# 200 W AC servo motor with cabinet drive

**Who and why**
- An automation supplier sells servo axes under its own label to builders of packing, labelling and assembly machines. It wants a small set made under contract.
- The motor bolts to the machine. The drive hangs in the cabinet and must be set up there without a computer.

**Performance**
- 200 W: 0.64 N m at 3,000 rpm, 1.91 N m peak, 5,000 rpm top speed
- Single-phase supply, 200 to 240 V
- Shaft load: 245 N radial at mid-length, 98 N axial either way
- Shaft angle resolved to 0.05° or finer
- Level axes only: no holding at rest, but the motor must brake itself when the servo is switched off

**Must fit**
- Machine: pilot 50 h7 × 3, four M4 screws on a 70 mm circle, 60 mm square flange
- Shaft: tip 30 mm ahead of the mounting face, 11 h6 over the last 25 mm, 4 × 4 × 18 key, M4 end thread
- Cabinet: two M5 screws, 140 mm apart in height
- Existing cables: 50-pin half-pitch ribbon, two 8-pin mini-DIN, two 6-pin IEEE 1394-form sockets, 5 mm pitch power plugs

**Limits**
- Motor: 90 mm from mounting face to rear, shaft and leads aside
- Drive: 50 mm wide, 170 mm high, 185 mm deep with plugs in, customer's wires aside
- Set: 1.8 kg

**Environment**
- 0 to 40 °C
- Motor IP65 except at shaft and plugs; drive IP20
- Touchable control sockets insulated from the mains to IEC 61800-5-1

**Volume and cost**
- 100,000 sets a year
- Works cost: 95 US dollars a set

**The maker**
- A contract maker of electromechanical goods
- Moulds may have two side slides at most
- No hand winding

**Design reasoning**

## What the loads ask

Rated power is 0.64 N m × 314 rad/s = 201 W. The 245 N load acts 15 mm ahead of the mounting face. With bearing centres 5.4 and 54.7 mm behind it, the front bearing carries 245 × 69.7 / 49.3 = 346 N and the rear one 101 N. The shaft bends most at the front bearing: 245 × 20.4 = 5,000 N mm, which is 30 MPa in a 12 mm section. Tripled for the sharp shoulder there, that is 90 MPa, against about 250 that C45 bears in rotating bending.

The harder limits are 90 mm of motor length and 50 mm of drive width.

## Choices that set the layout

| Choice | Taken | Set aside, and why |
|---|---|---|
| Motor | Permanent-magnet synchronous | Induction: the 25 mm stack works at 0.64 / (2π × 0.0143² × 0.025) = 20 kPa of air-gap shear. A small induction rotor gives about half, so it needs 25 mm more stack: 104 mm against 90 |
| Stator | Twelve separate wound teeth | One-piece ring: finished coils leave about 0.6 mm between neighbours at the yoke, so no winding needle can pass |
| Motor body | Extruded frame between two castings | One deep casting: 1.5° of draft over 46.5 mm leaves 1.2 mm a side to turn away. The cost aim decides for the extrusion |
| Drive | Two upright boards, face to face | One flat board: about 24,500 mm² in 160 mm of height is 153 mm deep. With 7 mm in front and 37 mm of plugs and link it reaches 197 mm, against 185 |
| Encoder disc | 2,500 lines, 10,000 counts | 1,024 lines: 360 / 4,096 = 0.088°, too coarse |

## Torque from a 25 mm stack

Eight poles face twelve teeth. The magnets are 2.6 mm thick in the middle and run 0.4 mm inside the 29 mm bore. Cogging repeats every 360 / 24 = 15°, so the rotor has two rows of magnets, offset 7.5°, to cancel its main part.

Each tooth carries 192 turns of 0.28 mm wire, 3.9 ohms. Two branches of two coils make a phase, also 3.9 ohms. I estimate 0.45 N m per ampere warm and 0.40 at the peak, so about 1.45 A rated and 4.8 A peak, to be tested. Rated copper loss is 3 × 1.45² × 3.9 = 25 W, cold.

At 5,000 rpm the winding induces 0.45 / 3 × 524 × √6 = 192 V between lines when warm, and an estimated 215 V at most. A 200 V supply gives a 283 V bus. The power module's 10 A rating is above the peak's 4.8 × √2 = 6.8 A crest; its heat at that current in a hot drive is still to be worked out.

Heat leaves through epoxy and the aluminium frame, shrunk on 0.09 mm tight. At 100 °C the metals' difference takes 11.7 × 10⁻⁶ × 55 × 80 = 0.05 mm, which leaves 0.04.

## Holding the shaft, and the disc behind it

The front bearing, a 6001, sits in the flange, so its load goes straight to the machine. For radial load alone, a rating of about 5.1 kN gives (5,100 / 346)³ = 3,200 million turns, or 17,800 h at 3,000 rpm.

A 110 N wave washer pushes the front bearing rearward. The rear 6000 is clamped by a retainer, so it locates the shaft both ways. Bearing play eases the preload to an estimated 85 N. A 98 N pull beats that, and the disc then moves toward its detector by up to 0.15 mm. I set the gap to 0.25 mm with a shim chosen in 0.05 mm steps.

At peak torque the key carries 1.91 / 0.0055 = 347 N. On 16 mm of flat length and 1.5 mm of height in the customer's hub that is 14 MPa.

## Keeping water out

The flange's O-ring is squeezed 20 % in its groove. Liquid gasket seals the rear bracket. Flat nitrile gaskets seal the encoder cover and lead cap, and stops at the screws hold them at 0.75 mm of their 1 mm. Each lead has a rubber bush, and a crimped ferrule that takes the pull.

## A drive 40 mm wide

The die-cast chassis is heat sink, left wall and cabinet foot in one. Seventeen fins, 4.5 mm high, stand on a 4 mm plate. The power board lies over it, and the control board faces it across 17 mm standoffs. All five signal sockets solder to the control board.

The current controller stays on the mains side. Only optocouplers, one relay and the isolated 5 V converter cross to the logic. The panel harness has a free loop that can touch live parts, so its wire is triple-insulated.

Six digits, five keys and a sixteen-position address switch serve set-up at the cabinet. With the servo off, a relay shorts the windings and brakes the motor.

Both mounting screws must be reached from the front. The side cover's top right edge therefore falls toward the rear, and the heat sink's lower edge rises from 2.2 to 11.5 mm.

## Making 100,000 sets

| Pieces | Material | Process and what it asks |
|---|---|---|
| Flange, rear bracket, chassis | A380 | Die casting: draft and cored pockets; seats, faces, holes and slots are machined |
| Frame | 6063-T6 | Extrusion: one section throughout; then bored, notched, tapped |
| Tooth sheets | M400-50A, 0.5 mm | Stamping: half-shears lock each stack in the die |
| Rotor cores | Sintered steel | Pressed along the axis with magnet ribs, bore ground |
| Shaft | C45 | Turned, keyway milled, seats ground |
| Disc hub, balance rings | 6061-T6, brass C360 | Turned |
| Retainer | DC01 | Blanked, zinc plated |
| Insulators, encoder parts, motor covers | PBT-GF30 V0 | Moulded, 1° draft on most walls |
| Drive covers | PC-ABS V0 | Moulded; two slides form vents and snap windows, or free the barbs |
| Gaskets, insulating sheet, films | NBR, PC V0, PET | Die cut |

A steel frame would have the same 38 cm³ and add 38 × (7.85 − 2.70) = 196 g. That takes the set from 1.62 to 1.82 kg, over the limit, so the frame is aluminium.

Bearings, magnets, code disc, power module, supplies, relays and connectors are bought.

## Leads, assembly and service

The power lead leaves the lead cap forward, and its fourth core earths the frame. The encoder lead leaves the cover rearward. Both end in plugs.

1. Wind the teeth, slide them into a ring and solder on the connection board.
2. Slide the stator into the hot frame and pot it.
3. Build the rotor into the rear bracket, guide it in, add washer, O-ring and flange, and tighten four M3 × 55 screws.
4. Shim the hub, centre and bond the disc, and close the encoder. Connect the power lead and fit its cap.
5. Spin the motor and store the disc's angle to the magnets.
6. Stack sheet, power board and control board on the chassis; snap on the covers.

The drive opens without screws: with the plugs out, the front snaps off, and the harness loop lets it come away before it is unplugged. The bus capacitors behind it, 360 µF at up to 240 × √2 = 339 V, then still hold 21 J, enough for a dangerous shock. Before release the power board needs a resistor that is switched across the bus when the supply is cut and brings it below 60 V before a hand can get in; its size, heat and room are to be worked out. The model still lacks this resistor, and still has the 15 V supply that the check below says must be replaced. The potted stator cannot be repaired.

## Check against the brief

| Target | Verdict |
|---|---|
| 0.64 and 1.91 N m, 5,000 rpm | To be tested. At peak torque, 3,000 rpm and 200 V, the bus is estimated to sag to 197 V where the winding needs 190: a thin margin. If it fails, the bus needs larger capacitors |
| 200 to 240 V supply | To be tested, with the same sag |
| Shaft load 245 N, 98 N | Shaft strength met: 90 MPa at the notch, of about 250. The rear bearing's retainer has little margin under a 98 N push; its 1.5 mm sheet must be worked out for push and preload together. It and the bearings' life under combined load are to be tested |
| Angle 0.05° | Met: 0.036° |
| Set-up without a computer | Keys, display and address switch fitted; firmware to be tested |
| Braking, no holding | Relay fitted; stopping to be tested. A vertical axis would drop |
| Machine, shaft, cabinet, cables | Met: pilot 50 × 3, 70 mm circle, 60 mm flange; shaft 11 mm over 26, tip at 30, key 4 × 4 × 18, M4; cabinet screws 140 mm apart; signal sockets as named. Open: the buyer must say whether the existing power plugs pass the headers' coding ribs |
| Motor 90 mm | Met: 79 mm |
| Drive 50 × 170 × 185 mm | Width and height met: 42.1 × 150 mm, over release lever and label. Depth is 167 mm over the wire link; the signal cables' plugs, not drawn, have 55 mm ahead of the face and must be measured |
| 1.8 kg | Met: 1.62 kg |
| Motor IP65 | To be tested hot. The lead cap has two screws and bends, so its gasket is least squeezed beside the lead; a leak there would call for screws nearer to it |
| Drive IP20 | To be tested |
| 0 to 40 °C | Missed: air in the drive may reach 62 °C, and the 15 V supply is rated for full load only to 60 °C. One rated for full load above 62 °C must replace it before release, and may take more of the board. The rest is to be tested |
| IEC 61800-5-1 | Insulation of the control sockets: to be tested. Protection from shock when the drive is opened: missed, as the bus capacitors stay charged |
| 100,000 a year | Not shown. The processes suit it, but cycle times and tool counts, as for 1.2 million wound teeth, are to be worked out |
| 95 dollars | Not costed; a priced parts list must settle it before release. The extruded frame, sintered cores and one-piece chassis serve it |
| Two slides, no hand winding | Met: two on each drive cover; machines wind the separate teeth |

design.py (build123d, millimetres) builds the pieces and their assembly, and ends with product, the parts list, where each made piece names the folder of its shop programs. Its other words: bodies: what moves as one, the first standing still; joins: how the copies of a body hold; joints: a tree, each at 0 in the pose drawn; holds_by: the pair that keeps a setting, or hand, or load; cables: drawn only; order: each copy with the way it comes from, and how far; show: about six seconds of the product at work; stands: false if it is held, hung or bolted down; mounted: what a wall, door or bench holds; yearly: how many are made in a year; spec: the ratings, loads, sizes and flows of such a product; drives: what moves each axis; tools: tool points with their payload. Part 1 of 3:

FILE: design.py
"""200 W AC servo set: a 60 mm flange motor with optical encoder, and its book-shaped drive."""
import math
from functools import cache

from build123d import *

# ---------------------------------------------------------------- motor: z along the shaft, 0 at the mounting face, y up
MOTOR_AT = (102, 17, 30)
FLANGE, FLANGE_R, FLANGE_BACK = 60, 5, -6.5
PILOT_D, PILOT_H, BOLT_CIRCLE, BOLT_HOLE, BOLT_CHAMFER = 50, 3, 70, 4.5, 0.4  # servo flange 60: pilot 50 h7, four holes on PCD 70
RECESS_D, RECESS_FLOOR, SHAFT_HOLE = 29.5, 1.5, 18.5
TIES = [(16.5, 26.5), (26.5, -16.5), (-16.5, -26.5), (-26.5, 16.5)]
TIE_SLOT, TIE_SEAT, TIE_LENGTH = 6, -3.2, 55
RELIEF, RELIEF_R, LOBE_R = 20, 6, 2.5
FRAME_END, BRACKET_END, MOTOR_END = -53, -58.5, -79
LEAD_IN, SPIGOT_PLAY, PRESS, STOCK = 0.5, 0.04, 0.03, 0.5
BEARING_FIT = 0.004  # seats k5
PLASTIC_STRAIN = 0.01  # share by which a pressed pin is larger than its hole in plastic
CAST_DRAFT, CORE_DRAFT, MOULD_DRAFT = 1.5, 3, 1
CLEAR_M3, CLEAR_M25 = 3.4, 2.9
FRONT_BORE, FRONT_SPIGOT_END, FRONT_BOSS_D, FRONT_POCKET_D, FRONT_WEB, FLANGE_RIB = 54, -10.5, 34, 48, -1, 2.5
O_RING, O_GROOVE_D, O_GROOVE = (51, 1.5), 51.6, (-7.3, -9.4)
REAR_SPIGOT_END, REAR_BOSS_D, REAR_BOSS_END, REAR_POCKET_D, REAR_WEB, REAR_RIB, REAR_LIP_D = -50.5, 32, -49, 50, -54.5, 5.5, 22.5
FRONT_BEARING, REAR_BEARING = (12, 17.1, 28, 8), (10, 15.1, 26, 8)  # 6001 and 6000: bore, inner ring, outside, width
WAVE_WASHER = (21, 27.6, 0.4, 1.4)  # bore, outside, sheet, working height; it takes up the play of both bearings
WAVE_BITE = 0.15  # by which the washer is drawn into each seat; free, it stands 2.2 high
FRONT_SHOULDER = -WAVE_WASHER[3] - FRONT_BEARING[3]
RETAINER_NIP = 0.2  # the rear bearing stands proud of its seat, so that the retainer clamps the narrowest ring, 0.12 under size
BEARING_END = BRACKET_END - RETAINER_NIP
REAR_SHOULDER = BEARING_END + REAR_BEARING[3]
UPSTAND_W, UPSTAND_TOP, UPSTAND_R = 16, 39.8, 1  # a tab on the rear bracket backs the gasket of the cover's hood
RETAINER_T, RETAINER_D, RETAINER_EAR, RETAINER_SCREWS = 1.5, 31, 9, [(0, 19), (0, -19)]

# stator: twelve wound teeth
TEETH, STATOR_D, STATOR_BORE, SHEET, SHEETS, STACK_FRONT = 12, 55, 29, 0.5, 50, -16.5
STACK, STATOR_SHRINK = SHEET * SHEETS, 0.09  # still 0.04 tight in its frame at 100 C
STACK_REAR = STACK_FRONT - STACK
TOOTH_W, SHOE_W, SHOE_BACK, YOKE_FLAT, SLOT_R, PEG_D, PEG_Y, PEG_H = 4.4, 6, 15.9, 23.8, 0.3, 1.5, 25.4, 1.5
TONGUE_D, TONGUE_PLAY, TONGUE_R = 1, 0.02, 26.5  # a tongue on one flank of the yoke and a groove in the other key the teeth into a ring
DIMPLE_D, DIMPLE_H, DIMPLES = 1.2, 0.25, [(0, 17.5), (0, 22.5)]  # half-shears, by which the sheets interlock as they leave the die
END_SHEETS, SKIRT_T = 5, 0.8  # the outer sheets of a stack are cut back for the insulators' skirts, which the liners overlap
SKIRT_H, LINER_T, LINER_PLAY = END_SHEETS * SHEET, 0.2, 0.05
SADDLE_T, INNER_FLANGE, OUTER_FLANGE = 1.2, (3.8, 15.1, 16.2, 3.6), (6.1, 23.6, 26.6, 5.2)  # half width, from, to, height
PIN_D, PIN_AT, PIN_DEPTH, PIN_LENGTH, PIN_COLLAR = 1, (3, 24.9), 4.3, 6.5, (1.6, 0.4)
WIRE_D, TAIL_H, TAIL_NOTCH = 0.28, 4.2, (1.8, 1.3)
COIL_BUILD = (1.55, 3.6)  # at the shoe and at the yoke: 192 turns of 0.28 wire in aligned layers, 3.9 ohms
RING_BOARD_D, RING_BOARD_BORE, THIN_BOARD, TAB_W, TAB_TOP = 53.4, 33, 1.2, 14, 37
RING_BOARD_Z = STACK_REAR - OUTER_FLANGE[3] - THIN_BOARD
PIN_TIP = RING_BOARD_Z + THIN_BOARD + PIN_DEPTH - PIN_LENGTH
PHASE_PADS = [(-4.8, 34.6), (0, 34.6), (4.8, 34.6)]
TAB_NOTCH_W, TAB_NOTCH_END, TAB_NOTCH_R = 18, -43.5, 3
RESIN_FRONT, RESIN_REAR, RESIN_BORE, RESIN_PLAY = -11, -50, 29.2, 0.4  # epoxy buries the coils, the pins and the connection board

# rotor
SHAFT_D, SHAFT_TIP, SHAFT_STEP = 11, 30, 4  # 11 h6
KEY, KEY_LENGTH, KEYWAY_FLOOR, KEY_FIT = 4, 18, 3, 0.02  # DIN 6885 key 4 x 4, keyway P9
END_THREAD, END_THREAD_DEPTH, END_DRILL_DEPTH = 4, 8, 11
COLLAR_D, CORE_BORE, NECK_D, STUB_D, STUB_END, STUB_THREAD_DEPTH, STUB_DRILL_DEPTH = 15.5, 14, 13, 8, -64, 6, 8
POLES, CORE_D, MAGNET_T, MAGNET_EDGE, MAGNET_ARC, ROW_OFFSET, CORE_RIB = 8, 23, 2.6, 1, 38, 7.5, (1.2, 0.6)
BALANCE_D, BALANCE_BORE, BALANCE_T, BALANCE_LEAD_IN = 25, CORE_BORE - 0.02, 2, 0.3

# encoder
ENCODER_SCREWS, EAR_D, NOSE_D, NOSE_H = [(21.5, 0), (-21.5, 0)], 6.6, 4.6, 1
BASE_D, BASE_BORE, BASE_FRONT, BASE_BACK = 37, 19, -63, -64.8
TRACK_R, DETECTOR, DETECTOR_SINK = 12.5, (8, 5, 1.5), 0.4
DISC_D, DISC_BORE, DISC_T, DISC_GAP = 31, 10, 1, 0.25  # the gap is wider than the rear bearing's end play, through which a pull on the shaft draws the disc
HUB_SHIM = (STUB_D, 14, 0.3)  # DIN 988, chosen from 0.1 to 0.5 in steps of 0.05 to set the gap between disc and detector
DETECTOR_FACE = BASE_BACK + DETECTOR_SINK - DETECTOR[2]
DISC_FRONT, HUB_FRONT = DETECTOR_FACE - DISC_GAP, BEARING_END - HUB_SHIM[2]
HUB_NOSE_D, HUB_FLANGE_D, HUB_FLOOR, HUB_END = 13.5, 17, -64.5, -68
DUST_RING_D, DUST_RING_WALL, DUST_RING_END, HOLDER_FRONT, HOLDER_D, FLEX_NOTCH = 36, 1.3, -72.1, -68, 8.4, (5, 1.6)
EMITTER, EMITTER_FLANGE, EMITTER_TAB, EMITTER_PLAY = (4.7, 4.5), (5.4, 0.4), 1, 0.5  # TO-46: can with lens and flange, each across and high
ENCODER_BOARD_D, ENCODER_SOCKET_AT, FLEX_SOCKET_AT, FLEX_SOCKET = 39, (0, 3), (0, -6.5), (8.1, 5.6, 2)

# encoder cover and lead cap
MOTOR_WALL, COVER_EDGE_R, GASKET_BORE = 1.6, 1.5, 53
GASKET_T, GASKET_GAP, COVER_STOP_D, CAP_STOP_D = 1, 0.75, 6, 5  # stops round the screws bear on metal and leave the gaskets squeezed by a quarter
COVER_FRONT, GASKET_BITE = BRACKET_END - GASKET_GAP, (GASKET_T - GASKET_GAP) / 2
COVER_SCREWS = [(sx * 17.7, sy * 17.7) for sx in (1, -1) for sy in (1, -1)]
COVER_BOSS_D, COVER_WELL_D, COVER_SEAT = 9.4, 6.6, -61.5
COVER_DIMPLE, COVER_DIMPLE_Y = (0.5, 3, 2.5), -15  # deep, wide, long
CAP_W, CAP_TOP_W, CAP_SHOULDER, CAP_H, CAP_FRONT, CAP_WALL = 34, 28.5, 4.3, 10.8, -30, 1.5
CAP_SCREWS, CAP_NOTCH, CAP_SEAT = [(12.5, 43), (-12.5, 43)], 5.6, 1.8  # across, and behind the mounting face
CAP_END = -BRACKET_END - 0.3
CAP_SEAL_END = -FRAME_END - 0.2  # a cross wall ends the sealed room on the frame; behind it the cap only shrouds the bracket's tab
CAP_OPENING = (7.6, 38.5, 50)  # in the gasket: half width, from, to
EARTH_AT, EARTH_TAG, EARTH_TAG_T, EARTH_TURN = (-11.3, 34.7), 7, 0.5, 55
POWER_LEAD_D, POWER_LEAD_H, POWER_BUSH = 7, 4.5, (11, 4)
BUSH_GRIP, FERRULE_WALL, FERRULE_L = 0.5, 0.6, 1.5  # a bush's bore is this much under its lead; a ferrule crimped on the sheath takes the pull
CAP_RIB, BUSH_END = 1.2, -CAP_FRONT + CAP_WALL + POWER_BUSH[1] + 0.2
BUSH_BOX_END = BUSH_END + FERRULE_L + 0.3
HOOD_TOP, HOOD_END, SNOUT_D, SNOUT_END = 40.8, -64, 12, -70
ENCODER_LEAD_D, ENCODER_LEAD_Y, ENCODER_BUSH = 6, 33.6, (8.4, 3)
MOTOR_LABEL, MOTOR_LABEL_Z, LABEL_T = (16.5, 25.5), -69, 0.1
PLUG_L, PLUG_H, PLUG_PITCH = 24, 9.8, 4.2  # mini mate-and-lock plugs
POWER_PLUG_AT, ENCODER_PLUG_AT = (64, 128), (84, 140)

# ---------------------------------------------------------------- drive
WIDTH, HEIGHT, DEPTH, WALL, BOARD_T = 40, 150, 130, 1.8, 1.6
# front cover: x across, y up, z toward the viewer, 0 at the keypad
FRONT_DEPTH, FACE_BACK, FACE_SINK, FRONT_DRAFT, FRONT_BEVEL, BROW = 20, -2.5, -0.8, 0.3, 1.3, (2.8, 4.5)
BAND, CORNER, WAIST = 1, 2, (20.5, 23, 125, 127.5)
GRIP_GROOVES = [3 + 3.1 * k for k in range(6)] + [130.4 + 3.45 * k for k in range(5)]
GRIP_GROOVE = (0.55, 2.2, 18.3)  # deep, wide, long
FACE_PANEL = (2, 36.3, -1, 111.2)
KEYPAD, KEYPAD_CORNER, KEYPAD_SPLIT, FILM_T = (3.3, 36.7, 112.5, 146.4), 1.5, 135.8, 0.5
DISPLAY_WINDOW, DISPLAY_AT, DISPLAY = (5, 35, 137.2, 144.8), (20, 141), (31, 9, 6)
KEYS = [(15.3, 130.8), (23.5, 130.8), (31.7, 130.8), (19.4, 123.5), (27.8, 123.5)]
KEY_CAP_D, KEY_CAP_RIM, KEY_CAP_DOME, KEY_STEM_D, KEY_HOLE, KEY_TRAVEL = 7.5, 0.8, 0.3, 4.5, 5, 0.25
KEY_LIFT, KEY_BARB, SOFT_GRIP = 0.7, (5.7, 0.4, 0.9), 0.3  # room under a key's head; its barb's size, play and length; by which rubber grips
SWITCH, PLUNGER_D, PLUNGER_TOP = (4.5, 3), 2.5, -0.5
DIAL_AT, DIAL_D, DIAL_HOLE, DIAL_BODY = (8.1, 126.7), 4, 4.6, (7.2, 3.5)
MONITOR_PINS, MONITOR_HOLE = [(8, 115.8), (13, 115.8), (31.3, 115.8)], 4.4
PANEL_BOARD, PANEL_FACE, PANEL_SCREWS, PANEL_BOSS_D, PANEL_PILOT = (3.9, 36.1, 112.4, 146), -9.5, [(7.5, 133.3), (33.3, 121.5), (21.5, 116.2)], 4.9, 1.8
HEADER_X, HEADER_W, HEADER_MOUTH, HEADER_BACK, HEADER_END, POWER_PITCH = 7.7, 10.6, 6, -14, 4.2, 5
X1_Y, X2_Y, POWER_PLUG_W, POWER_PLUG_L, WIRE_HOLE_X, LINK_D, POWER_PIN_DEPTH = 94.2, 43.5, 12.6, 16, 1.2, 3.3, 11
CODING, SUPPLY_CODE, MOTOR_CODE = 1.2, [(1, 5)], [(-1, -2.5), (-1, 7.5)]  # ribs in the headers, by wall and height: each plug fits only its own, one way up
DIN_X, DIN_Y, DIN_BODY = 26.4, (103.4, 89), (13.2, 14.3, 13)  # eight-pin mini-DIN
DIN_WINDOW = (19.6, 33.5, 81.5, 110.9)
RIBBON_AT, RIBBON_POSTS, RIBBON_FLANGE, RIBBON_SHELL = (28.1, 54.5), 46.5, (10.2, 52.4), (6.2, 35.4)  # 50-pin half-pitch ribbon socket
RIBBON_LUG, RIBBON_LUG_AT, BOARD_LOCK_D, BOARD_LOCK_DEPTH = (1.8, 2, 5), (2.7, 20.4), 2.8, 11
WELL, WELL_FLOOR = (18.7, 36.1, 27.5, 81.8), -5
SIX_PIN_X, SIX_PIN_Y, SIX_PIN = 26.4, (20.8, 7.8), (12.4, 7.6, 13)  # IEEE 1394 form
SIX_PIN_WINDOW, SIX_PIN_NOTCH, PORT_CAP = (14.4, 10.4), (16.3, 35.7, 5.6), (13.2, 8.8, 1.5)
LUG, LUG_FACE, LUG_T, EARTH_SCREWS = (0.4, 9.7, 0.3, 19), -2, 6, [(5.1, 14.5), (5.1, 4.9)]
EARTH_WASHER = (4.3, 9, 0.5)
HOOKS_X, HOOK_W, HOOK_FACES, HOOK_CATCH, HOOK_END, BARB, CATCH_PLAY = (18, 32), 6.4, (2.05, 3.8), 30, 33.4, 1.3, 0.2

# side cover, chassis and boards: x rearward, y up, z to the right
COVER_EDGE, COVER_REAR, COVER_DRAFT, COVER_BEVEL = 6, 126.2, 0.3, 1.8
SLOPE_START, SLOPE, SLOPE_Z, SLOPE_LEAN = 34, 8.3, 27, 10
SIDE_PANEL = [(10, 23), (20.5, 23), (31, 13), (122, 13), (122, 135.3), (31, 135.3), (20.5, 127), (10, 127)]
SLOT_FIRST, VENT_PITCH, SIDE_SLOTS, SLOT_W, LOW_SLOT, HIGH_SLOT = 40.5, 8.1, 9, 2.4, (2.3, 12.4), 135.9
VENT_FIRST, VENT_L, VENTS_TOP, VENTS_BOTTOM = 47, 4, 9, 7
VENT_ROWS = [(9.5, 13), (14, 16), (17.5, 21), (22, 24), (28.5, 32), (33, 35)]
PIN_VENT_D, PIN_VENTS = 1.5, [(x, HEIGHT / 2 + side * (20 + 5 * k)) for x in (22.6, 27) for side in (1, -1) for k in range(4)]
DRIVE_LABEL = (30, 106, 23.5, 123.5)
BASE_PLATE, FIN_ROOT, PARTING = (20.3, 127, 2.2, 147.8), 4.5, 8.5
FIN_FIRST, FIN_PITCH, FINS, FIN_T = 21.8, 6, 17, 2.8
FOOT_T, MOUNT_D, MOUNT_HOLE = 3.7, 5.2, (145, 33.5)
MOUNT_SLOT, MOUNT_ROOM, DRIVER_WAY = (5, 6), (109, 11.5), (72, 9.2)
DRIVER_ROOM, DRIVER_TILT = 6.6, 5  # for the lower mounting screw's driver, which leans out past the lower left edge
SNAPS, SNAP_W, SNAP_T, SNAP_TOP, SNAP_BARB = [(39, 1), (119, 1), (39, -1), (66, -1)], 6, 2.2, 12.5, 1.1
STANDOFFS, BOARD_SCREWS = [(24.5, 11.5), (24.5, 71), (24.5, 136), (66.5, 11.5), (66.5, 136)], [(92, 13.5), (108.5, 136)]
BOSS_D, BOSS_THREAD_DEPTH, TAP_ROOM, POWER_BOARD_Z, STANDOFF_H, BOARD_HOLE = 7, 7.3, 1, 14.6, 17, 3.2
CONTROL_FACE = POWER_BOARD_Z + BOARD_T + STANDOFF_H
MODULE_AT, MODULE, MODULE_ROWS, MODULE_THREAD_DEPTH = (54.5, 41.15), (44.4, 22, 5.4), 25.2, 6  # SDIP-25L
MODULE_PITCH, MODULE_SLOT, MODULE_SLOT_Y = 39.3, 3.5, 0.85  # its screw slots lie off the middle, toward the signal pins
MODULE_SIGNAL_PINS = [20.85 - x for x in (0, 2.35, 5.95, 8.3, 10.65, 14.25, 16.6, 20.2, 22.55, 24.9, 28.5, 30.85, 34.45, 36.8, 39.15, 41.5)]
MODULE_POWER_PINS = [20.6 - x for x in (0, 4.7, 9.4, 14.1, 20.6, 27.1, 31.8, 36.5, 41.2)]
MODULE_SEAT = POWER_BOARD_Z - MODULE[2]
MODULE_SCREWS = [(MODULE_AT[0] + side * MODULE_PITCH / 2, MODULE_AT[1] + MODULE_SLOT_Y) for side in (-1, 1)]
POWER_BOARD, CONTROL_BOARD, PANEL_ROOM, WELL_ROOM = (7, 123, 5, 145), (3, 71, 4.3, 140), (17, 111.5), (7, 25.3, 83.8)
HOOK_ROOM = (18, 5.6)  # the control board's lower edge steps up, so that the front cover's hook can flex
INSULATION, INSULATION_T = (17, 123.5, 4.7, 145.3), 0.25
BUS_CAPACITORS, BUS_CAPACITOR, BRIDGE_AT = [(107.3, 29.3), (107.3, 60.1)], (30, 20), (85.6, 136)
VARISTORS, VARISTOR, VARISTOR_LEGS, VARISTOR_HOLE = [(84.5, 129), (109.5, 120.7)], (12, 4.2, 15.5), [(-3.75, 0.8), (3.75, -0.8)], 0.8  # they stand behind the control board's rear edge
LOGIC_SUPPLY, LOGIC_SUPPLY_AT, GATE_SUPPLY, GATE_SUPPLY_AT = (20.3, 31.8, 12), (82.5, 101), (23, 38, 18), (109.5, 97)
BRAKE_RELAY, BRAKE_RELAY_AT, CHARGE_RELAY, CHARGE_RELAY_AT = (12.7, 29, 15.7), (23.5, 43.9), (7, 20.4, 15.3), (64, 104.2)
STACKER_AT, PANEL_SOCKET_AT, HARNESS_SOCKET_AT = (42, 91), (22, 126), (42, 131.5)
HARNESS_LOOP, HARNESS_BEND = (35, 50, 145), 3  # front, rear and top of the service loop
HARNESS_WIRE_D = 0.8  # stranded, triple-insulated wire, the thickest that the 1 mm plugs take

BOTTOM = (Align.CENTER, Align.CENTER, Align.MIN)
CUT, KEEP = Mode.SUBTRACT, Mode.INTERSECT


# ---------------------------------------------------------------- sketches and features
def rect(x0, x1, y0, y1, r=0):
    return polygon([(x0, y0, r), (x1, y0, r), (x1, y1, r), (x0, y1, r)])


def oblong(w, h, at=(0, 0), r=0):
    return rect(at[0] - w / 2, at[0] + w / 2, at[1] - h / 2, at[1] + h / 2, r)


def polygon(points):
    """A sketch through (x, y) or (x, y, corner radius)."""
    area = sum(p[0] * q[1] - p[1] * q[0] for p, q in zip(points, [*points[1:], points[0]]))
    with BuildSketch() as sketch:
        Polygon(*[p[:2] for p in (points if area > 0 else points[::-1])], align=None)
        for x, y, r in (p for p in points if len(p) > 2 and p[2]):
            fillet(sketch.vertices().sort_by_distance((x, y, 0))[0], r)
    return sketch.sketch


def discs(d, centres=((0, 0),)):
    with BuildSketch() as sketch:
        with Locations(*centres):
            Circle(d / 2)
    return sketch.sketch


def slot(a, b, w):
    with BuildSketch() as sketch:
        SlotCenterPoint(((a[0] + b[0]) / 2, (a[1] + b[1]) / 2), b, w)
    return sketch.sketch


def pad(sketch, z0, z1, draft=0, mode=Mode.ADD, plane=Plane.XY):
    """Extrudes the sketch from z0 to z1 of the plane; with draft it narrows on the way."""
    solids = [Solid.extrude(face, (0, 0, abs(z1 - z0))) for face in sketch.faces()]
    if draft:
        solids = [s.draft(s.faces().sort_by(Axis.Z)[1:-1], Plane.XY, draft) for s in solids]
    add([(s if z1 > z0 else s.mirror(Plane.XY)).moved(plane.location * Pos(0, 0, z0)) for s in solids], mode=mode)


def pocket(sketch, z0, z1, draft=0, plane=Plane.XY):
    pad(sketch, z0, z1, draft, CUT, plane)


def turned(profile, mode=Mode.ADD):
    """Revolves (diameter, z) or (diameter, z, corner radius) about z."""
    revolve(Plane.XZ * polygon([(p[0] / 2, *p[1:]) for p in profile]), Axis.Z, mode=mode)


def drilled(d, depth, tap=None, tap_depth=0, point=140):
    """A blind hole from z = 0 down, with the drill's point and a plain thread."""
    with BuildPart() as hole:
        mouth = [(tap, 0), (tap, -tap_depth), (d, -tap_depth)] if tap else [(d, 0)]
        turned([(0, 0), *mouth, (d, -depth), (0, -depth - d / 2 / math.tan(math.radians(point / 2)))])
    return hole.part


def polar(r, angle):
    return r * math.cos(math.radians(angle)), r * math.sin(math.radians(angle))


def tan(angle):
    return math.tan(math.radians(angle))


ALONG_X = Plane.YZ  # sketch in (y, z), depth along x
ALONG_Y = Plane.ZX  # sketch in (z, x), depth along y
MOTOR_TOP = Plane((0, FLANGE / 2, 0), x_dir=(1, 0, 0), z_dir=(0, 1, 0))  # sketch in (across, rearward), depth upward


# ---------------------------------------------------------------- motor housings
@cache
def frame_outline():
    """The 60 square with its corners relieved for the mounting screws."""
    half = FLANGE / 2
    corner = [(half, RELIEF, LOBE_R), (RELIEF, RELIEF, RELIEF_R), (RELIEF, half, LOBE_R)]
    return polygon([(c * x - s * y, s * x + c * y, r) for c, s in ((1, 0), (0, 1), (-1, 0), (0, -1)) for x, y, r in corner])


def flange_pockets():
    """Cored between the bearing boss and the spigot, leaving four ribs."""
    with BuildPart() as pockets:
        mouth = FRONT_SPIGOT_END - 1
        lean = 2 * (FRONT_WEB - mouth) * tan(CORE_DRAFT)
        turned([(FRONT_BOSS_D, mouth), (FRONT_POCKET_D, mouth), (FRONT_POCKET_D - lean, FRONT_WEB, 1.2), (FRONT_BOSS_D + lean, FRONT_WEB, 1.2)])
        for size in ((FLANGE, FLANGE_RIB + 1), (FLANGE_RIB + 1, FLANGE)):
            pocket(oblong(*size), FRONT_WEB + 0.5, mouth - 0.5, CORE_DRAFT)
    return pockets.part


def flange_back_profile():
    spigot, seat = FRONT_BORE - SPIGOT_PLAY, FRONT_BEARING[2]
    return [(spigot, FLANGE_BACK), (spigot, O_GROOVE[0]), (O_GROOVE_D, O_GROOVE[0]), (O_GROOVE_D, O_GROOVE[1]), (spigot, O_GROOVE[1]),
            (spigot, FRONT_SPIGOT_END + LEAD_IN), (spigot - 2 * LEAD_IN, FRONT_SPIGOT_END),
            (seat + 2 * LEAD_IN, FRONT_SPIGOT_END), (seat, FRONT_SPIGOT_END + LEAD_IN), (seat, 0)]


def make_flange():
    with BuildPart() as flange:
        pad(oblong(FLANGE, FLANGE, r=FLANGE_R), FLANGE_BACK, 0, CAST_DRAFT)
        pocket(discs(PILOT_D - 4), FLANGE_BACK, 0)
        turned([(SHAFT_HOLE, 0), (SHAFT_HOLE, RECESS_FLOOR), (RECESS_D, RECESS_FLOOR), (RECESS_D, PILOT_H), (PILOT_D - 2 * LEAD_IN, PILOT_H),
                (PILOT_D, PILOT_H - LEAD_IN), (PILOT_D, FLANGE_BACK), *flange_back_profile()])
        add(flange_pockets(), mode=CUT)
        with PolarLocations(BOLT_CIRCLE / 2, 4, 45):
            CounterSinkHole(BOLT_HOLE / 2, BOLT_HOLE / 2 + BOLT_CHAMFER, counter_sink_angle=90)
        pocket(discs(CLEAR_M3, TIES), FLANGE_BACK, 0)
        for x, y in TIES:  # the heads lie in slots that run out to the nearest side
            out = (math.copysign(FLANGE, x), y) if abs(x) > abs(y) else (x, math.copysign(FLANGE, y))
            pocket(slot((x, y), out, TIE_SLOT), TIE_SEAT, 0)
    return flange.part


def tab_notch():
    return rect(-TAB_NOTCH_W / 2, TAB_NOTCH_W / 2, -TAB_NOTCH_END, FLANGE, TAB_NOTCH_R)


def make_frame():
    with BuildPart() as frame:
        pad(frame_outline(), FRAME_END, FLANGE_BACK)
        pocket(discs(CLEAR_M3, TIES), FRAME_END, FLANGE_BACK)
        turned([(0, FLANGE_BACK), (FRONT_BORE + 2 * LEAD_IN, FLANGE_BACK), (FRONT_BORE, FLANGE_BACK - LEAD_IN), (FRONT_BORE, STACK_FRONT), (STATOR_D, STACK_FRONT),
                (STATOR_D, FRAME_END + LEAD_IN), (STATOR_D + 2 * LEAD_IN, FRAME_END), (0, FRAME_END)], CUT)  # the stator stops on the step
        pocket(tab_notch(), 0, -10, plane=MOTOR_TOP)
        pocket(discs(2.5, [*CAP_SCREWS, EARTH_AT]), 0, -10, plane=MOTOR_TOP)
    return frame.part


def bracket_pockets():
    """Cored between the bearing boss and the spigot, leaving ribs and bosses for the screws."""
    with BuildPart() as pockets:
        mouth = REAR_BOSS_END + 1
        lean = 2 * (mouth - REAR_WEB) * tan(CORE_DRAFT)
        turned([(REAR_BOSS_D, mouth), (REAR_POCKET_D, mouth), (REAR_POCKET_D - lean, REAR_WEB, 1), (REAR_BOSS_D + lean, REAR_WEB, 1)])
        for sketch in (oblong(FLANGE, REAR_RIB + 0.5), oblong(REAR_RIB + 0.5, FLANGE), discs(REAR_RIB + 1.5, COVER_SCREWS)):
            pocket(sketch, REAR_WEB - 0.5, mouth + 0.5, CORE_DRAFT)
    return pockets.part


def bracket_outline():
    with BuildSketch() as flat:
        add(frame_outline())
        add(rect(-UPSTAND_W / 2, UPSTAND_W / 2, 0, UPSTAND_TOP, UPSTAND_R))
        fillet([v for v in flat.vertices() if abs(abs(v.X) - UPSTAND_W / 2) < 0.01 and abs(v.Y - FLANGE / 2) < 0.01], UPSTAND_R)
    return flat.sketch


def make_rear_bracket():
    spigot, seat = STATOR_D - SPIGOT_PLAY, REAR_BEARING[2]
    with BuildPart() as bracket:
        pad(bracket_outline(), FRAME_END, BRACKET_END, CAST_DRAFT)
        turned([(0, FRAME_END), (spigot, FRAME_END), (spigot, REAR_SPIGOT_END - LEAD_IN), (spigot - 2 * LEAD_IN, REAR_SPIGOT_END),
                (REAR_BOSS_D, REAR_SPIGOT_END), (REAR_BOSS_D, REAR_BOSS_END), (0, REAR_BOSS_END)])
        add(bracket_pockets(), mode=CUT)
        turned([(0, REAR_BOSS_END), (REAR_LIP_D, REAR_BOSS_END), (REAR_LIP_D, REAR_SHOULDER), (seat, REAR_SHOULDER),
                (seat, BRACKET_END + LEAD_IN), (seat + 2 * LEAD_IN, BRACKET_END), (0, BRACKET_END)], CUT)
        pocket(discs(3, TIES + COVER_SCREWS + RETAINER_SCREWS), BRACKET_END, REAR_BOSS_END)
        pocket(discs(2.5, ENCODER_SCREWS), BRACKET_END, REAR_BOSS_END)
        pocket(discs(NOSE_D, ENCODER_SCREWS), BRACKET_END, BRACKET_END + NOSE_H + 0.2)  # locate the encoder base
    return bracket.part


def make_retainer():
    with BuildPart() as retainer:
        with BuildSketch() as flat:
            Circle(RETAINER_D / 2)
            add(slot(*RETAINER_SCREWS, RETAINER_EAR))
            fillet([v for v in flat.vertices() if abs(v.X) > 1 and abs(math.hypot(v.X, v.Y) - RETAINER_D / 2) < 0.01 and abs(v.Y) > 1], 3)
            Circle(REAR_LIP_D / 2, mode=CUT)
            add(discs(CLEAR_M3, RETAINER_SCREWS), mode=CUT)
        extrude(amount=RETAINER_T)
    return retainer.part


# ---------------------------------------------------------------- stator
def tooth_outline(relief=0):
    """One tooth with its share of the yoke, along +y; the relief cuts the walls of its slots back."""
    half, outside = 180 / TEETH, (STATOR_D + STATOR_SHRINK) / 2
    tip, flank, shoe, yoke = math.sqrt((STATOR_BORE / 2) ** 2 - (SHOE_W / 2) ** 2), TOOTH_W / 2 - relief, SHOE_BACK - relief, YOKE_FLAT + relief
    side = [(SHOE_W / 2, tip), (SHOE_W / 2, shoe), (flank, shoe), (flank, yoke), (yoke * tan(half), yoke), polar(outside, 90 - half)]
    other = [(-x, y) for x, y in side]
    with BuildSketch() as flat:
        with BuildLine():
            Polyline(*side)
            ThreePointArc(side[-1], (0, outside), other[-1])
            Polyline(*other)
            ThreePointArc(other[0], (0, STATOR_BORE / 2), side[0])
        make_face()
        fillet([v for v in flat.vertices() if abs(abs(v.X) - flank) < 0.01], SLOT_R)
        add(discs(TONGUE_D - TONGUE_PLAY, [polar(TONGUE_R, 90 - half)]))
        add(discs(TONGUE_D, [polar(TONGUE_R, 90 + half)]), mode=CUT)
    return flat.sketch


def make_lamination(relief=0):
    with BuildPart() as lamination:
        pad(tooth_outline(relief) - discs(PEG_D, [(0, PEG_Y)]), 0, SHEET)
        pad(discs(DIMPLE_D, DIMPLES), SHEET, SHEET + DIMPLE_H)
        pocket(discs(DIMPLE_D, DIMPLES), 0, DIMPLE_H)
    return lamination.part


def make_end_lamination():
    return make_lamination(SKIRT_T)


def half_slot(inset=0):
    """The room for a coil on one flank of its tooth."""
    x, low, high = TOOTH_W / 2 + inset, SHOE_BACK + inset, YOKE_FLAT - inset
    r = 2 * LINER_T - inset
    return polygon([(x, low, r), (x, high, r), *((y * tan(180 / TEETH) - LINER_PLAY - inset, y) for y in (high, low))])


def make_slot_liner():
    """Film on one flank of a tooth. Its flap is folded over the wound coil and parts it from the next phase; drawn closed"""
    with BuildPart() as liner:
        pad(half_slot() - half_slot(LINER_T), -STACK / 2, STACK / 2)
    return liner.part


def make_insulator():
    """Sits on a stack's end at z = 0: a saddle for the coil between two flanges, a skirt into each slot, a peg and two pin holes."""
    with BuildPart() as insulator:
        half, y0, y1, high = OUTER_FLANGE
        pad(rect(-half, half, y0, y1 + 1) & discs(2 * y1), 0, high, MOULD_DRAFT)
        pad((tooth_outline() - tooth_outline(SKIRT_T)) & oblong(2 * half, STATOR_D), 0, -SKIRT_H)
        half, y1, y2, high = INNER_FLANGE
        pad(rect(-half, half, y1, y2), 0, high, MOULD_DRAFT)
        saddle = TOOTH_W / 2 + LINER_T
        pad(polygon([(0, -saddle), (SADDLE_T, -saddle, 0.6), (SADDLE_T, saddle, 0.6), (0, saddle)]), y2 - 0.3, y0 + 0.3, plane=ALONG_Y)
        pad(discs(PEG_D - 0.05, [(0, PEG_Y)]), 0, -PEG_H)
        pocket(discs(DIMPLE_D + 0.2, DIMPLES), 0, DIMPLE_H + 0.05)
        for x in (PIN_AT[0], -PIN_AT[0]):
            pocket(discs(PIN_D * (1 - PLASTIC_STRAIN), [(x, PIN_AT[1])]), OUTER_FLANGE[3], OUTER_FLANGE[3] - PIN_DEPTH)
            pocket(oblong(TAIL_NOTCH[0], 8, (x, PIN_AT[1] + 2.5)), OUTER_FLANGE[3], OUTER_FLANGE[3] - TAIL_NOTCH[1])  # the coil's end is wrapped on the pin here
    return insulator.part


def make_coil():
    w, h = TOOTH_W + 2 * LINER_T, STACK + 2 * SADDLE_T
    ends = (INNER_FLANGE[2], OUTER_FLANGE[1])
    with BuildPart() as coil:
        loft([ALONG_Y.offset(y) * oblong(h + 2 * b, w + 2 * b, r=b + 0.6) for y, b in zip(ends, COIL_BUILD)], ruled=True)
        pocket(oblong(h, w, r=0.6), *ends, plane=ALONG_Y)
        tail = -STACK / 2 - TAIL_H
        for x in (PIN_AT[0], -PIN_AT[0]):  # start and end, each with a turn round its pin
            turn = discs(PIN_D + 2 * WIRE_D, [(x, PIN_AT[1])]) + rect(x - WIRE_D / 2, x + WIRE_D / 2, ends[1] - 0.3, PIN_AT[1])
            pad(turn - discs(PIN_D + 0.04, [(x, PIN_AT[1])]), tail - WIRE_D / 2, tail + WIRE_D / 2)
    return coil.part


def make_terminal_pin():
    with BuildPart() as pin:
        Cylinder(PIN_D / 2, PIN_LENGTH, align=BOTTOM)
        pad(discs(PIN_COLLAR[0]), PIN_LENGTH - PIN_DEPTH, PIN_LENGTH - PIN_DEPTH + PIN_COLLAR[1])  # the connection board lies on the collar
    return pin.part


def pin_places():
    """Start and end pin of each coil, tooth by tooth."""
    r, off = math.hypot(*PIN_AT), math.degrees(math.atan2(*PIN_AT))
    return [polar(r, 90 + k * 360 / TEETH + side * off) for k in range(TEETH) for side in (-1, 1)]


def make_connection_board():
    with BuildPart() as board:
        with BuildSketch() as flat:
            Circle(RING_BOARD_D / 2)
            add(rect(-TAB_W / 2, TAB_W / 2, 0, TAB_TOP, 1))
            fillet([v for v in flat.vertices() if abs(abs(v.X) - TAB_W / 2) < 0.01 and 0 < v.Y < RING_BOARD_D / 2], 1)
            Circle(RING_BOARD_BORE / 2, mode=CUT)
            add(discs(PIN_D + 0.2, pin_places() + PHASE_PADS), mode=CUT)
        extrude(amount=THIN_BOARD)
    return board.part


def make_resin():
    """Cast under vacuum round a mandrel, with the frame's tapped holes plugged. It also fills the frame's notch flush, round the board's tab."""
    bore, boss, step = RESIN_BORE, REAR_BOSS_D + 2 * RESIN_PLAY, REAR_BOSS_END + RESIN_PLAY
    insulator, coil, opening = make_insulator(), make_coil(), STATOR_BORE / 2 * tan(180 / TEETH) - SHOE_W / 2
    tooth = [Pos(0, 0, STACK_FRONT) * insulator, Pos(0, 0, STACK_REAR) * OVER * insulator, Pos(0, 0, STACK_REAR + STACK / 2) * coil]
    with BuildPart() as resin:
        turned([(bore, RESIN_FRONT), (FRONT_BORE, RESIN_FRONT), (FRONT_BORE, STACK_FRONT), (bore, STACK_FRONT)])
        turned([(bore, STACK_REAR), (STATOR_D, STACK_REAR), (STATOR_D, RESIN_REAR), (boss, RESIN_REAR), (boss, step), (bore, step)])
        with PolarLocations(0, TEETH, 180 / TEETH):  # in the mouths of the slots
            add(extrude(Pos(0, 0, STACK_REAR) * rect(-opening, opening, bore / 2 + 0.1, SHOE_BACK), amount=STACK, mode=Mode.PRIVATE))
        with BuildPart():
            pad(tab_notch() & rect(-FLANGE, FLANGE, 0, -FRAME_END), 0, -10, plane=MOTOR_TOP)
            pocket(discs(STATOR_D), FRAME_END, 0)
        for part in tooth:
            with PolarLocations(0, TEETH):
                add(part, mode=CUT)
        pocket(discs(PIN_COLLAR[0] + 0.1, pin_places()), PIN_TIP, STACK_REAR - OUTER_FLANGE[3] + TAIL_NOTCH[1])  # pins with their wraps and solder
        add(Pos(0, 0, RING_BOARD_Z) * make_connection_board(), mode=CUT)
    return resin.part.solids().sort_by(SortBy.VOLUME)[-1]


# ---------------------------------------------------------------- rotor
CORE_SEAT = (STACK_FRONT + BALANCE_T, STACK_REAR - BALANCE_T - 1)
STUB_SHOULDER = BEARING_END + 0.3
# each step of the shaft from the tip: diameter, and the z at which it ends
SHAFT_STEPS = [(SHAFT_D, SHAFT_STEP), (FRONT_BEARING[0] + BEARING_FIT, FRONT_SHOULDER), (COLLAR_D, CORE_SEAT[0]), (CORE_BORE + PRESS, CORE_SEAT[1]),
               (NECK_D, REAR_SHOULDER), (REAR_BEARING[0] + BEARING_FIT, STUB_SHOULDER), (STUB_D - 0.03, STUB_END)]
SHAFT_CHAMFER, CENTRES = 0.4, (5, 3.8)


def shaft_profile(steps=SHAFT_STEPS):
    """From the tip to the rear end; each seat has a lead-in on the side from which its part comes."""
    profile, start, c = [], SHAFT_TIP, SHAFT_CHAMFER
    for k, (d, end) in enumerate(steps):
        profile += [(d - 2 * c, start), (d, start - c)] if k < 2 else [(d, start)]
        profile += [(d, end + c), (d - 2 * c, end)] if k > 2 else [(d, end)]
        start = end
    return profile


def make_shaft():
    with BuildPart() as shaft:
        turned([(0, SHAFT_TIP), *shaft_profile(), (0, STUB_END)])
        add(Pos(0, 0, SHAFT_TIP) * drilled(3.3, END_DRILL_DEPTH, END_THREAD, END_THREAD_DEPTH), mode=CUT)
        for end, mouth, inward in ((SHAFT_TIP, CENTRES[0], -1), (STUB_END, CENTRES[1], 1)):
            turned([(0, end), (mouth, end), (0, end + inward * mouth / 2)], CUT)
        add(Pos(0, 0, STUB_END) * Rot(180, 0, 0) * drilled(2.5, STUB_DRILL_DEPTH, 3, STUB_THREAD_DEPTH), mode=CUT)
        pocket(slot((SHAFT_TIP - KEY_LENGTH + KEY / 2, 0), (SHAFT_TIP + KEY, 0), KEY - KEY_FIT), KEYWAY_FLOOR, SHAFT_D, plane=ALONG_Y)
    return shaft.part


def make_key():
    with BuildPart() as key:
        pad(rect(KEY / 2 - KEY_LENGTH, 0, -KEY / 2, KEY / 2) + discs(KEY, [(KEY / 2 - KEY_LENGTH, 0)]), 0, KEY, plane=ALONG_Y)
        chamfer(key.faces().sort_by(Axis.Y)[-1].edges(), 0.2)
    return key.part


def rotor_core_outline():
    with BuildSketch() as flat:
        Circle(CORE_D / 2)
        with PolarLocations(CORE_D / 2, POLES, 180 / POLES):
            Rectangle(2 * CORE_RIB[1], CORE_RIB[0])  # ribs space the magnets
    return flat.sketch


def make_rotor_core():
    with BuildPart() as core:
        pad(rotor_core_outline(), 0, STACK / 2)
        pocket(discs(CORE_BORE), 0, STACK / 2)
    return core.part


def make_magnet():
    """Thick in the middle and thin at the edges, for low cogging."""
    r, half = CORE_D / 2, MAGNET_ARC / 2
    with BuildPart() as magnet:
        with BuildSketch():
            with BuildLine():
                ThreePointArc(polar(r, -half), (r, 0), polar(r, half))
                ThreePointArc(polar(r + MAGNET_EDGE, -half), (r + MAGNET_T, 0), polar(r + MAGNET_EDGE, half))
                for angle in (-half, half):
                    Line(polar(r, angle), polar(r + MAGNET_EDGE, angle))
            make_face()
        extrude(amount=STACK / 2)
    return magnet.part


def make_balance_ring():
    with BuildPart() as ring:
        turned([(BALANCE_BORE, 0), (BALANCE_D, 0), (BALANCE_D, BALANCE_T), (BALANCE_BORE + 2 * BALANCE_LEAD_IN, BALANCE_T), (BALANCE_BORE, BALANCE_T - BALANCE_LEAD_IN)])
    return ring.part


def make_ring(bore, outside, width):
    with BuildPart() as ring:
        turned([(bore, 0), (outside, 0), (outside, width), (bore, width)])
    return ring.part


def make_bearing_ring(size, outer):
    """One ring of a sealed ball bearing; the outer one carries the balls and the seals"""
    bore, land, outside, width = size
    small, large = (land, outside) if outer else (bore, land)
    ball = 0.3 * (outside - bore)
    with BuildPart() as ring:
        turned([(small, 0, 0.3), (large, 0, 0.3), (large, width, 0.3), (small, width, 0.3)])
        with Locations((0, 0, width / 2)):
            Torus((bore + outside) / 4, ball / 2, mode=Mode.ADD if outer else CUT)
    return ring.part


def make_wave_washer():
    bore, outside, sheet, high = WAVE_WASHER
    wave = (high - sheet) / 2 + WAVE_BITE
    rims = [Edge.make_spline([(*polar(d / 2, a), wave + wave * math.cos(math.radians(3 * a))) for a in range(0, 360, 10)], periodic=True) for d in (bore, outside)]
    with BuildPart() as washer:
        extrude(Face.make_surface_from_curves(*rims), amount=sheet, dir=(0, 0, 1))
    return washer.part


def make_o_ring():
    with BuildPart() as ring:
        Torus(sum(O_RING) / 2, O_RING[1] / 2)
    return ring.part


# ---------------------------------------------------------------- encoder
def hub_profiles():
    """Outside and bore, each from the bearing rearward."""
    flange = DISC_FRONT + 1.5
    outside = [(HUB_NOSE_D, HUB_FRONT), (HUB_NOSE_D, flange), (HUB_FLANGE_D, flange), (HUB_FLANGE_D, DISC_FRONT), (DISC_BORE - 0.1, DISC_FRONT),
               (DISC_BORE - 0.1, HUB_END + 0.3), (DISC_BORE - 0.7, HUB_END)]
    return outside, [(STUB_D + 0.6, HUB_FRONT), (STUB_D, HUB_FRONT - 0.3), (STUB_D, HUB_FLOOR), (CLEAR_M3, HUB_FLOOR), (CLEAR_M3, HUB_END)]


def make_disc_hub():
    outside, bore = hub_profiles()
    with BuildPart() as hub:
        turned(outside + bore[::-1])
    return hub.part


def eared(d, ear=EAR_D):
    """A round with an ear at each encoder screw."""
    with BuildSketch() as flat:
        Circle(d / 2)
        add(slot(*ENCODER_SCREWS, ear))
        fillet([v for v in flat.vertices() if abs(abs(v.Y) - ear / 2) < 0.01 and abs(math.hypot(v.X, v.Y) - d / 2) < 0.01], 1)
    return flat.sketch


def make_encoder_base():
    with BuildPart() as base:
        pad(eared(BASE_D, EAR_D + 0.6), BASE_BACK, BASE_FRONT, MOULD_DRAFT)
        pad(discs(EAR_D, ENCODER_SCREWS), BASE_FRONT, BRACKET_END, MOULD_DRAFT)  # legs
        pad(discs(NOSE_D - 0.05, ENCODER_SCREWS), BRACKET_END, BRACKET_END + NOSE_H)
        pocket(discs(BASE_BORE), BASE_BACK, BASE_FRONT)
        pocket(discs(CLEAR_M25, ENCODER_SCREWS), BASE_BACK, BRACKET_END + NOSE_H, MOULD_DRAFT)
        pocket(discs(NOSE_D, ENCODER_SCREWS), BASE_BACK, BASE_BACK + NOSE_H + 0.2)
        pocket(oblong(DETECTOR[0] + 0.2, DETECTOR[1] + 0.2, (0, TRACK_R + 0.3)), BASE_BACK, BASE_BACK + DETECTOR_SINK)
    return base.part


def emitter_seat():
    """Open toward the board: a bore for the can, and a recess for its flange and index tab."""
    (can, _), (flange, high) = EMITTER, EMITTER_FLANGE
    tab = slot((0, 0), polar(flange / 2 + EMITTER_TAB / 2, 45), EMITTER_TAB + EMITTER_PLAY)
    with BuildPart() as seat:
        pad(discs(can + EMITTER_PLAY - 0.1, [(0, TRACK_R)]), DUST_RING_END, HOLDER_FRONT, MOULD_DRAFT / 2)
        pad(Pos(0, TRACK_R) * (discs(flange + EMITTER_PLAY) + tab), DUST_RING_END, DUST_RING_END + high + EMITTER_PLAY)
    return seat.part

def make_dust_ring():
    """Closes the disc's rim, holds the emitter over the track and carries the board."""
    bore = DUST_RING_D - 2 * DUST_RING_WALL
    with BuildPart() as ring:
        pad(eared(DUST_RING_D), DUST_RING_END, BASE_BACK, MOULD_DRAFT / 2)
        pocket(discs(bore), BASE_BACK, DUST_RING_END, MOULD_DRAFT / 2)
        pad(slot((0, TRACK_R), (0, DUST_RING_D), HOLDER_D) & discs(bore + 1), DUST_RING_END, HOLDER_FRONT, MOULD_DRAFT)
        add(emitter_seat(), mode=CUT)
        pad(discs(NOSE_D - 0.05, ENCODER_SCREWS), BASE_BACK, BASE_BACK + NOSE_H)
        pocket(discs(CLEAR_M25, ENCODER_SCREWS), DUST_RING_END, BASE_BACK + NOSE_H, MOULD_DRAFT)
        pocket(oblong(FLEX_NOTCH[0], 5, (0, DUST_RING_D / 2)), BASE_BACK, BASE_BACK - FLEX_NOTCH[1])  # the detector's flat lead leaves here
    return ring.part


def make_encoder_board():
    with BuildPart() as board:
        pad(eared(ENCODER_BOARD_D, EAR_D + 0.4) - discs(2.7, ENCODER_SCREWS), 0, THIN_BOARD)
    return board.part


def make_block(w, d, h, r=0):
    """A potted or moulded component that stands on z = 0."""
    with BuildPart() as block:
        pad(oblong(w, d, r=r), 0, h)
    return block.part


def make_emitter():
    (can, high), (flange, low) = EMITTER, EMITTER_FLANGE
    with BuildPart() as emitter:
        turned([(0, 0), (flange, 0), (flange, low), (can, low), (can, high, 1.5), (0, high)])
        pad(Rot(0, 0, 45) * rect(0, flange / 2 + EMITTER_TAB, -EMITTER_TAB / 2, EMITTER_TAB / 2), 0, low)
    return emitter.part


def make_wire_socket(ways):
    """A 1 mm pitch side-entry socket with its keyed plug in it; the wires leave toward +y."""
    with BuildPart() as socket:
        pad(oblong(ways + 2, 4.2), 0, 2.9)
        pad(oblong(ways + 1, 1.6, (0, 2.9)), 0.3, 2.6)
    return socket.part


# ---------------------------------------------------------------- covers of the motor
def hood_outline(inset=0, foot=FLANGE / 2 - 1):
    shoulder = FLANGE / 2 + GASKET_GAP + CAP_SHOULDER
    side = [(CAP_W / 2 - inset, foot), (CAP_W / 2 - inset, shoulder - 0.2 * inset), (CAP_TOP_W / 2 - 0.7 * inset, HOOD_TOP - inset)]
    return polygon(side + [(-x, y) for x, y in side[::-1]])


def cover_wells():
    """Screw wells, open to the rear."""
    with BuildPart() as wells:
        pad(discs(COVER_WELL_D, COVER_SCREWS), MOTOR_END, COVER_SEAT, MOULD_DRAFT)
        pad(discs(CLEAR_M3, COVER_SCREWS), COVER_SEAT, BRACKET_END)
        pad(discs(ENCODER_LEAD_D + 0.4, [(0, ENCODER_LEAD_Y)]), SNOUT_END + MOTOR_WALL, SNOUT_END)
    return wells.part


def cover_room():
    with BuildPart() as room:
        pad(offset(frame_outline(), -MOTOR_WALL, mode=Mode.PRIVATE), COVER_FRONT, MOTOR_END + MOTOR_WALL, MOULD_DRAFT)
        channel = (0, ENCODER_LEAD_Y), (0, RELIEF)  # for the lead's cores; its wall seals against the bracket's tab
        pad(slot(*channel, ENCODER_BUSH[0]), COVER_FRONT, HOOD_END + MOTOR_WALL, MOULD_DRAFT / 2)
        pad(hood_outline(MOTOR_WALL, FLANGE / 2) - slot(*channel, SNOUT_D + 1.6), COVER_FRONT, HOOD_END + MOTOR_WALL, MOULD_DRAFT)  # blind pockets
        pad(discs(ENCODER_BUSH[0], [(0, ENCODER_LEAD_Y)]), COVER_FRONT, SNOUT_END + MOTOR_WALL, MOULD_DRAFT / 2)
        pocket(discs(COVER_BOSS_D + 0.4, COVER_SCREWS), MOTOR_END, COVER_FRONT, MOULD_DRAFT)
    return room.part


def cover_dimple():
    deep, wide, long = COVER_DIMPLE
    with BuildPart() as dimple:
        pad(oblong(2 * deep, wide, (FLANGE / 2, COVER_DIMPLE_Y)), COVER_FRONT, COVER_FRONT - long, MOULD_DRAFT)
    return dimple.part


def make_encoder_cover():
    with BuildPart() as cover:
        pad(frame_outline(), COVER_FRONT, MOTOR_END, MOULD_DRAFT)
        fillet(cover.faces().sort_by(Axis.Z)[0].edges(), COVER_EDGE_R)
        pad(hood_outline(), COVER_FRONT, HOOD_END, MOULD_DRAFT)
        pad(slot((0, ENCODER_LEAD_Y), (0, RELIEF), SNOUT_D), HOOD_END + 1, SNOUT_END, MOULD_DRAFT)  # takes the lead's bush
        add(cover_room(), mode=CUT)
        pad(discs(COVER_STOP_D, COVER_SCREWS), COVER_FRONT, BRACKET_END, CORE_DRAFT)
        add([cover_wells(), cover_dimple()], mode=CUT)
    return cover.part


def make_cover_gasket():
    with BuildPart() as gasket:
        with BuildSketch():
            add(frame_outline())
            add(hood_outline())
            add(discs(GASKET_BORE) - discs(COVER_BOSS_D + 0.2, COVER_SCREWS), mode=CUT)
            add(discs(COVER_STOP_D + 0.6, COVER_SCREWS), mode=CUT)
        extrude(amount=GASKET_T)
    return gasket.part


def cap_body(inset, front=-CAP_FRONT, rear=CAP_END):
    """The lead cap's outside, or a room in it; x across, y rearward from the mounting face, z up from its gasket."""
    top = CAP_H - inset
    levels = [(0, CAP_W / 2 - inset), (CAP_SHOULDER - 0.2 * inset, CAP_W / 2 - inset - 0.1), (top, CAP_TOP_W / 2 - 0.7 * inset)]
    with BuildPart() as body:
        loft([Pos(0, 0, z) * rect(-half, half, front + z * tan(2 if front < CAP_SEAL_END else 0.6), rear - z * tan(0.6)) for z, half in levels], ruled=True)
    return body.part


def cap_notches():
    with BuildPart() as notches:
        for x, y in CAP_SCREWS:
            pad(slot((x, y), (2 * x, y), CAP_NOTCH + 0.3), CAP_H, CAP_SEAT, MOULD_DRAFT)
        pad(discs(CLEAR_M25, CAP_SCREWS), CAP_SEAT, -GASKET_GAP)
    return notches.part


def cap_room():
    with BuildPart() as room:
        add([cap_body(CAP_WALL, -CAP_FRONT + CAP_WALL, CAP_SEAL_END - CAP_WALL), cap_body(CAP_WALL, CAP_SEAL_END, CAP_END + 1)])
        for x, y in CAP_SCREWS:
            pocket(slot((x, y), (2 * x, y), CAP_NOTCH + 2.9), CAP_H, 0, MOULD_DRAFT)
            side = math.copysign(1, x)  # ribs box the bush and the ferrule in
            rib = [(POWER_BUSH[0] / 2, -CAP_FRONT), (POWER_BUSH[0] / 2 + CAP_RIB, -CAP_FRONT), (POWER_BUSH[0] / 2 + CAP_RIB, BUSH_BOX_END + CAP_RIB),
                   (POWER_LEAD_D / 2 + 0.2, BUSH_BOX_END + CAP_RIB), (POWER_LEAD_D / 2 + 0.2, BUSH_BOX_END), (POWER_BUSH[0] / 2, BUSH_BOX_END)]
            pocket(polygon([(side * u, v) for u, v in rib]), CAP_H, 0, 0.6)
        r = POWER_LEAD_D / 2 + 0.2
        pad(polygon([(0, -r - 0.1), (POWER_LEAD_H + r, -r, r - 0.1), (POWER_LEAD_H + r, r, r - 0.1), (0, r + 0.1)]), -CAP_FRONT - 1, -CAP_FRONT + CAP_WALL + 1, plane=ALONG_Y)
    return room.part


def make_lead_cap():
    with BuildPart() as cap:
        add(cap_body(0))
        chamfer(cap.faces().sort_by(Axis.Z)[-1].edges(), 0.4)
        add(cap_room(), mode=CUT)
        pad(discs(CAP_STOP_D, CAP_SCREWS), 0, -GASKET_GAP, CORE_DRAFT)
        add(cap_notches(), mode=CUT)
    return cap.part


def make_cap_gasket():
    half, front, rear = CAP_OPENING
    tag = Pos(*EARTH_AT) * Rot(0, 0, EARTH_TURN) * (discs(5.6) + slot((0, 0), (EARTH_TAG + 1, 0), 3))
    with BuildPart() as gasket:
        pad(rect(-CAP_W / 2, CAP_W / 2, -CAP_FRONT, CAP_END, 0.5), 0, GASKET_T)
        pocket(rect(-half, half, front, rear, 1) + tag, 0, GASKET_T)
        pocket(rect(-UPSTAND_W / 2 - UPSTAND_R, UPSTAND_W / 2 + UPSTAND_R, CAP_SEAL_END, FLANGE), 0, GASKET_T)
        pocket(discs(CAP_STOP_D + 0.6, CAP_SCREWS), 0, GASKET_T)
    return gasket.part


def make_power_bush():
    """Drawn a little larger than its pocket, so that the cap squeezes it round the lead."""
    with BuildPart() as bush:
        pad(rect(-POWER_BUSH[0] / 2 - 0.2, POWER_BUSH[0] / 2 + 0.2, -POWER_LEAD_H, CAP_H - CAP_WALL - POWER_LEAD_H + 0.3, 0.5), 0, POWER_BUSH[1])
        pocket(discs(POWER_LEAD_D - BUSH_GRIP), 0, POWER_BUSH[1])
    return bush.part


def make_encoder_bush():
    """A little larger than its seat in the cover."""
    return make_ring(ENCODER_LEAD_D - BUSH_GRIP, ENCODER_BUSH[0] + 0.3, ENCODER_BUSH[1])


def make_ferrule(lead):
    return make_ring(lead, lead + 2 * FERRULE_WALL, FERRULE_L)


def make_motor_label():
    with BuildPart() as label:
        pad(oblong(*MOTOR_LABEL, r=1), 0, LABEL_T)
    return label.part


def make_earth_tag():
    with BuildPart() as tag:
        pad(discs(5) + rect(0, EARTH_TAG, -1.2, 1.2) - discs(2.7), 0, EARTH_TAG_T)
    return tag.part


def make_lead_plug(columns):
    """Lies on z = 0 with its wire end at y = 0; two rows of keyed contacts and a latch."""
    with BuildPart() as plug:
        pad(rect(-columns * PLUG_PITCH / 2 - 0.7, columns * PLUG_PITCH / 2 + 0.7, 0, PLUG_L - 9), 0, PLUG_H)
        for k in range(columns):
            for row in (-1, 1):
                at = (PLUG_H / 2 + row * PLUG_PITCH / 2, (k - (columns - 1) / 2) * PLUG_PITCH)
                pad(oblong(3.5, 3.5, at, 0.3 if k else 1.2) - discs(2, [at]), PLUG_L - 9, PLUG_L, plane=ALONG_Y)
        pad(polygon([(8, PLUG_H), (10, PLUG_H), (10, PLUG_H + 1.5), (19, PLUG_H + 1.5), (19, PLUG_H + 0.6), (21, PLUG_H + 2.5), (3, PLUG_H + 2.5), (3, PLUG_H + 1.5), (8, PLUG_H + 1.5)]), -2, 2, plane=ALONG_X)
    return plug.part


# ---------------------------------------------------------------- front of the drive
def front_section(z, inset):
    right = [(WIDTH - BAND - CORNER, 0), (WIDTH - BAND, CORNER), (WIDTH - BAND, WAIST[0]), (WIDTH, WAIST[1]), (WIDTH, WAIST[2]), (WIDTH - BAND, WAIST[3]),
             (WIDTH - BAND, HEIGHT - CORNER), (WIDTH - BAND - CORNER, HEIGHT)]
    outline = polygon(right + [(WIDTH - x, y) for x, y in right[::-1]])
    return Pos(0, 0, z) * (offset(outline, -inset, kind=Kind.INTERSECTION, mode=Mode.PRIVATE) if inset else outline)


def keypad_outline(grow=0):
    (x0, x1, y0, y1), c = (v + s * grow for v, s in zip(KEYPAD, (-1, 1, -1, 1))), KEYPAD_CORNER
    return polygon([(x0 + c, y0), (x1 - c, y0), (x1, y0 + c), (x1, y1 - c), (x1 - c, y1), (x0 + c, y1), (x0, y1 - c), (x0, y0 + c)])


def keypad_holes():
    return discs(KEY_HOLE, KEYS) + discs(DIAL_HOLE, [DIAL_AT]) + slot(*MONITOR_PINS[:2], MONITOR_HOLE) + discs(MONITOR_HOLE, MONITOR_PINS[2:])


def brow(inset):
    """The slope along the top of the face, as a body to cut with."""
    y, z = HEIGHT - BROW[0] - inset, -0.55 * inset
    with BuildPart() as wedge:
        pad(polygon([(y - BROW[0], z + BROW[1]), (y + 2 * BROW[0], z - 2 * BROW[1]), (y + 2 * BROW[0], z + BROW[1])]), 0, WIDTH, plane=ALONG_X)
    return wedge.part
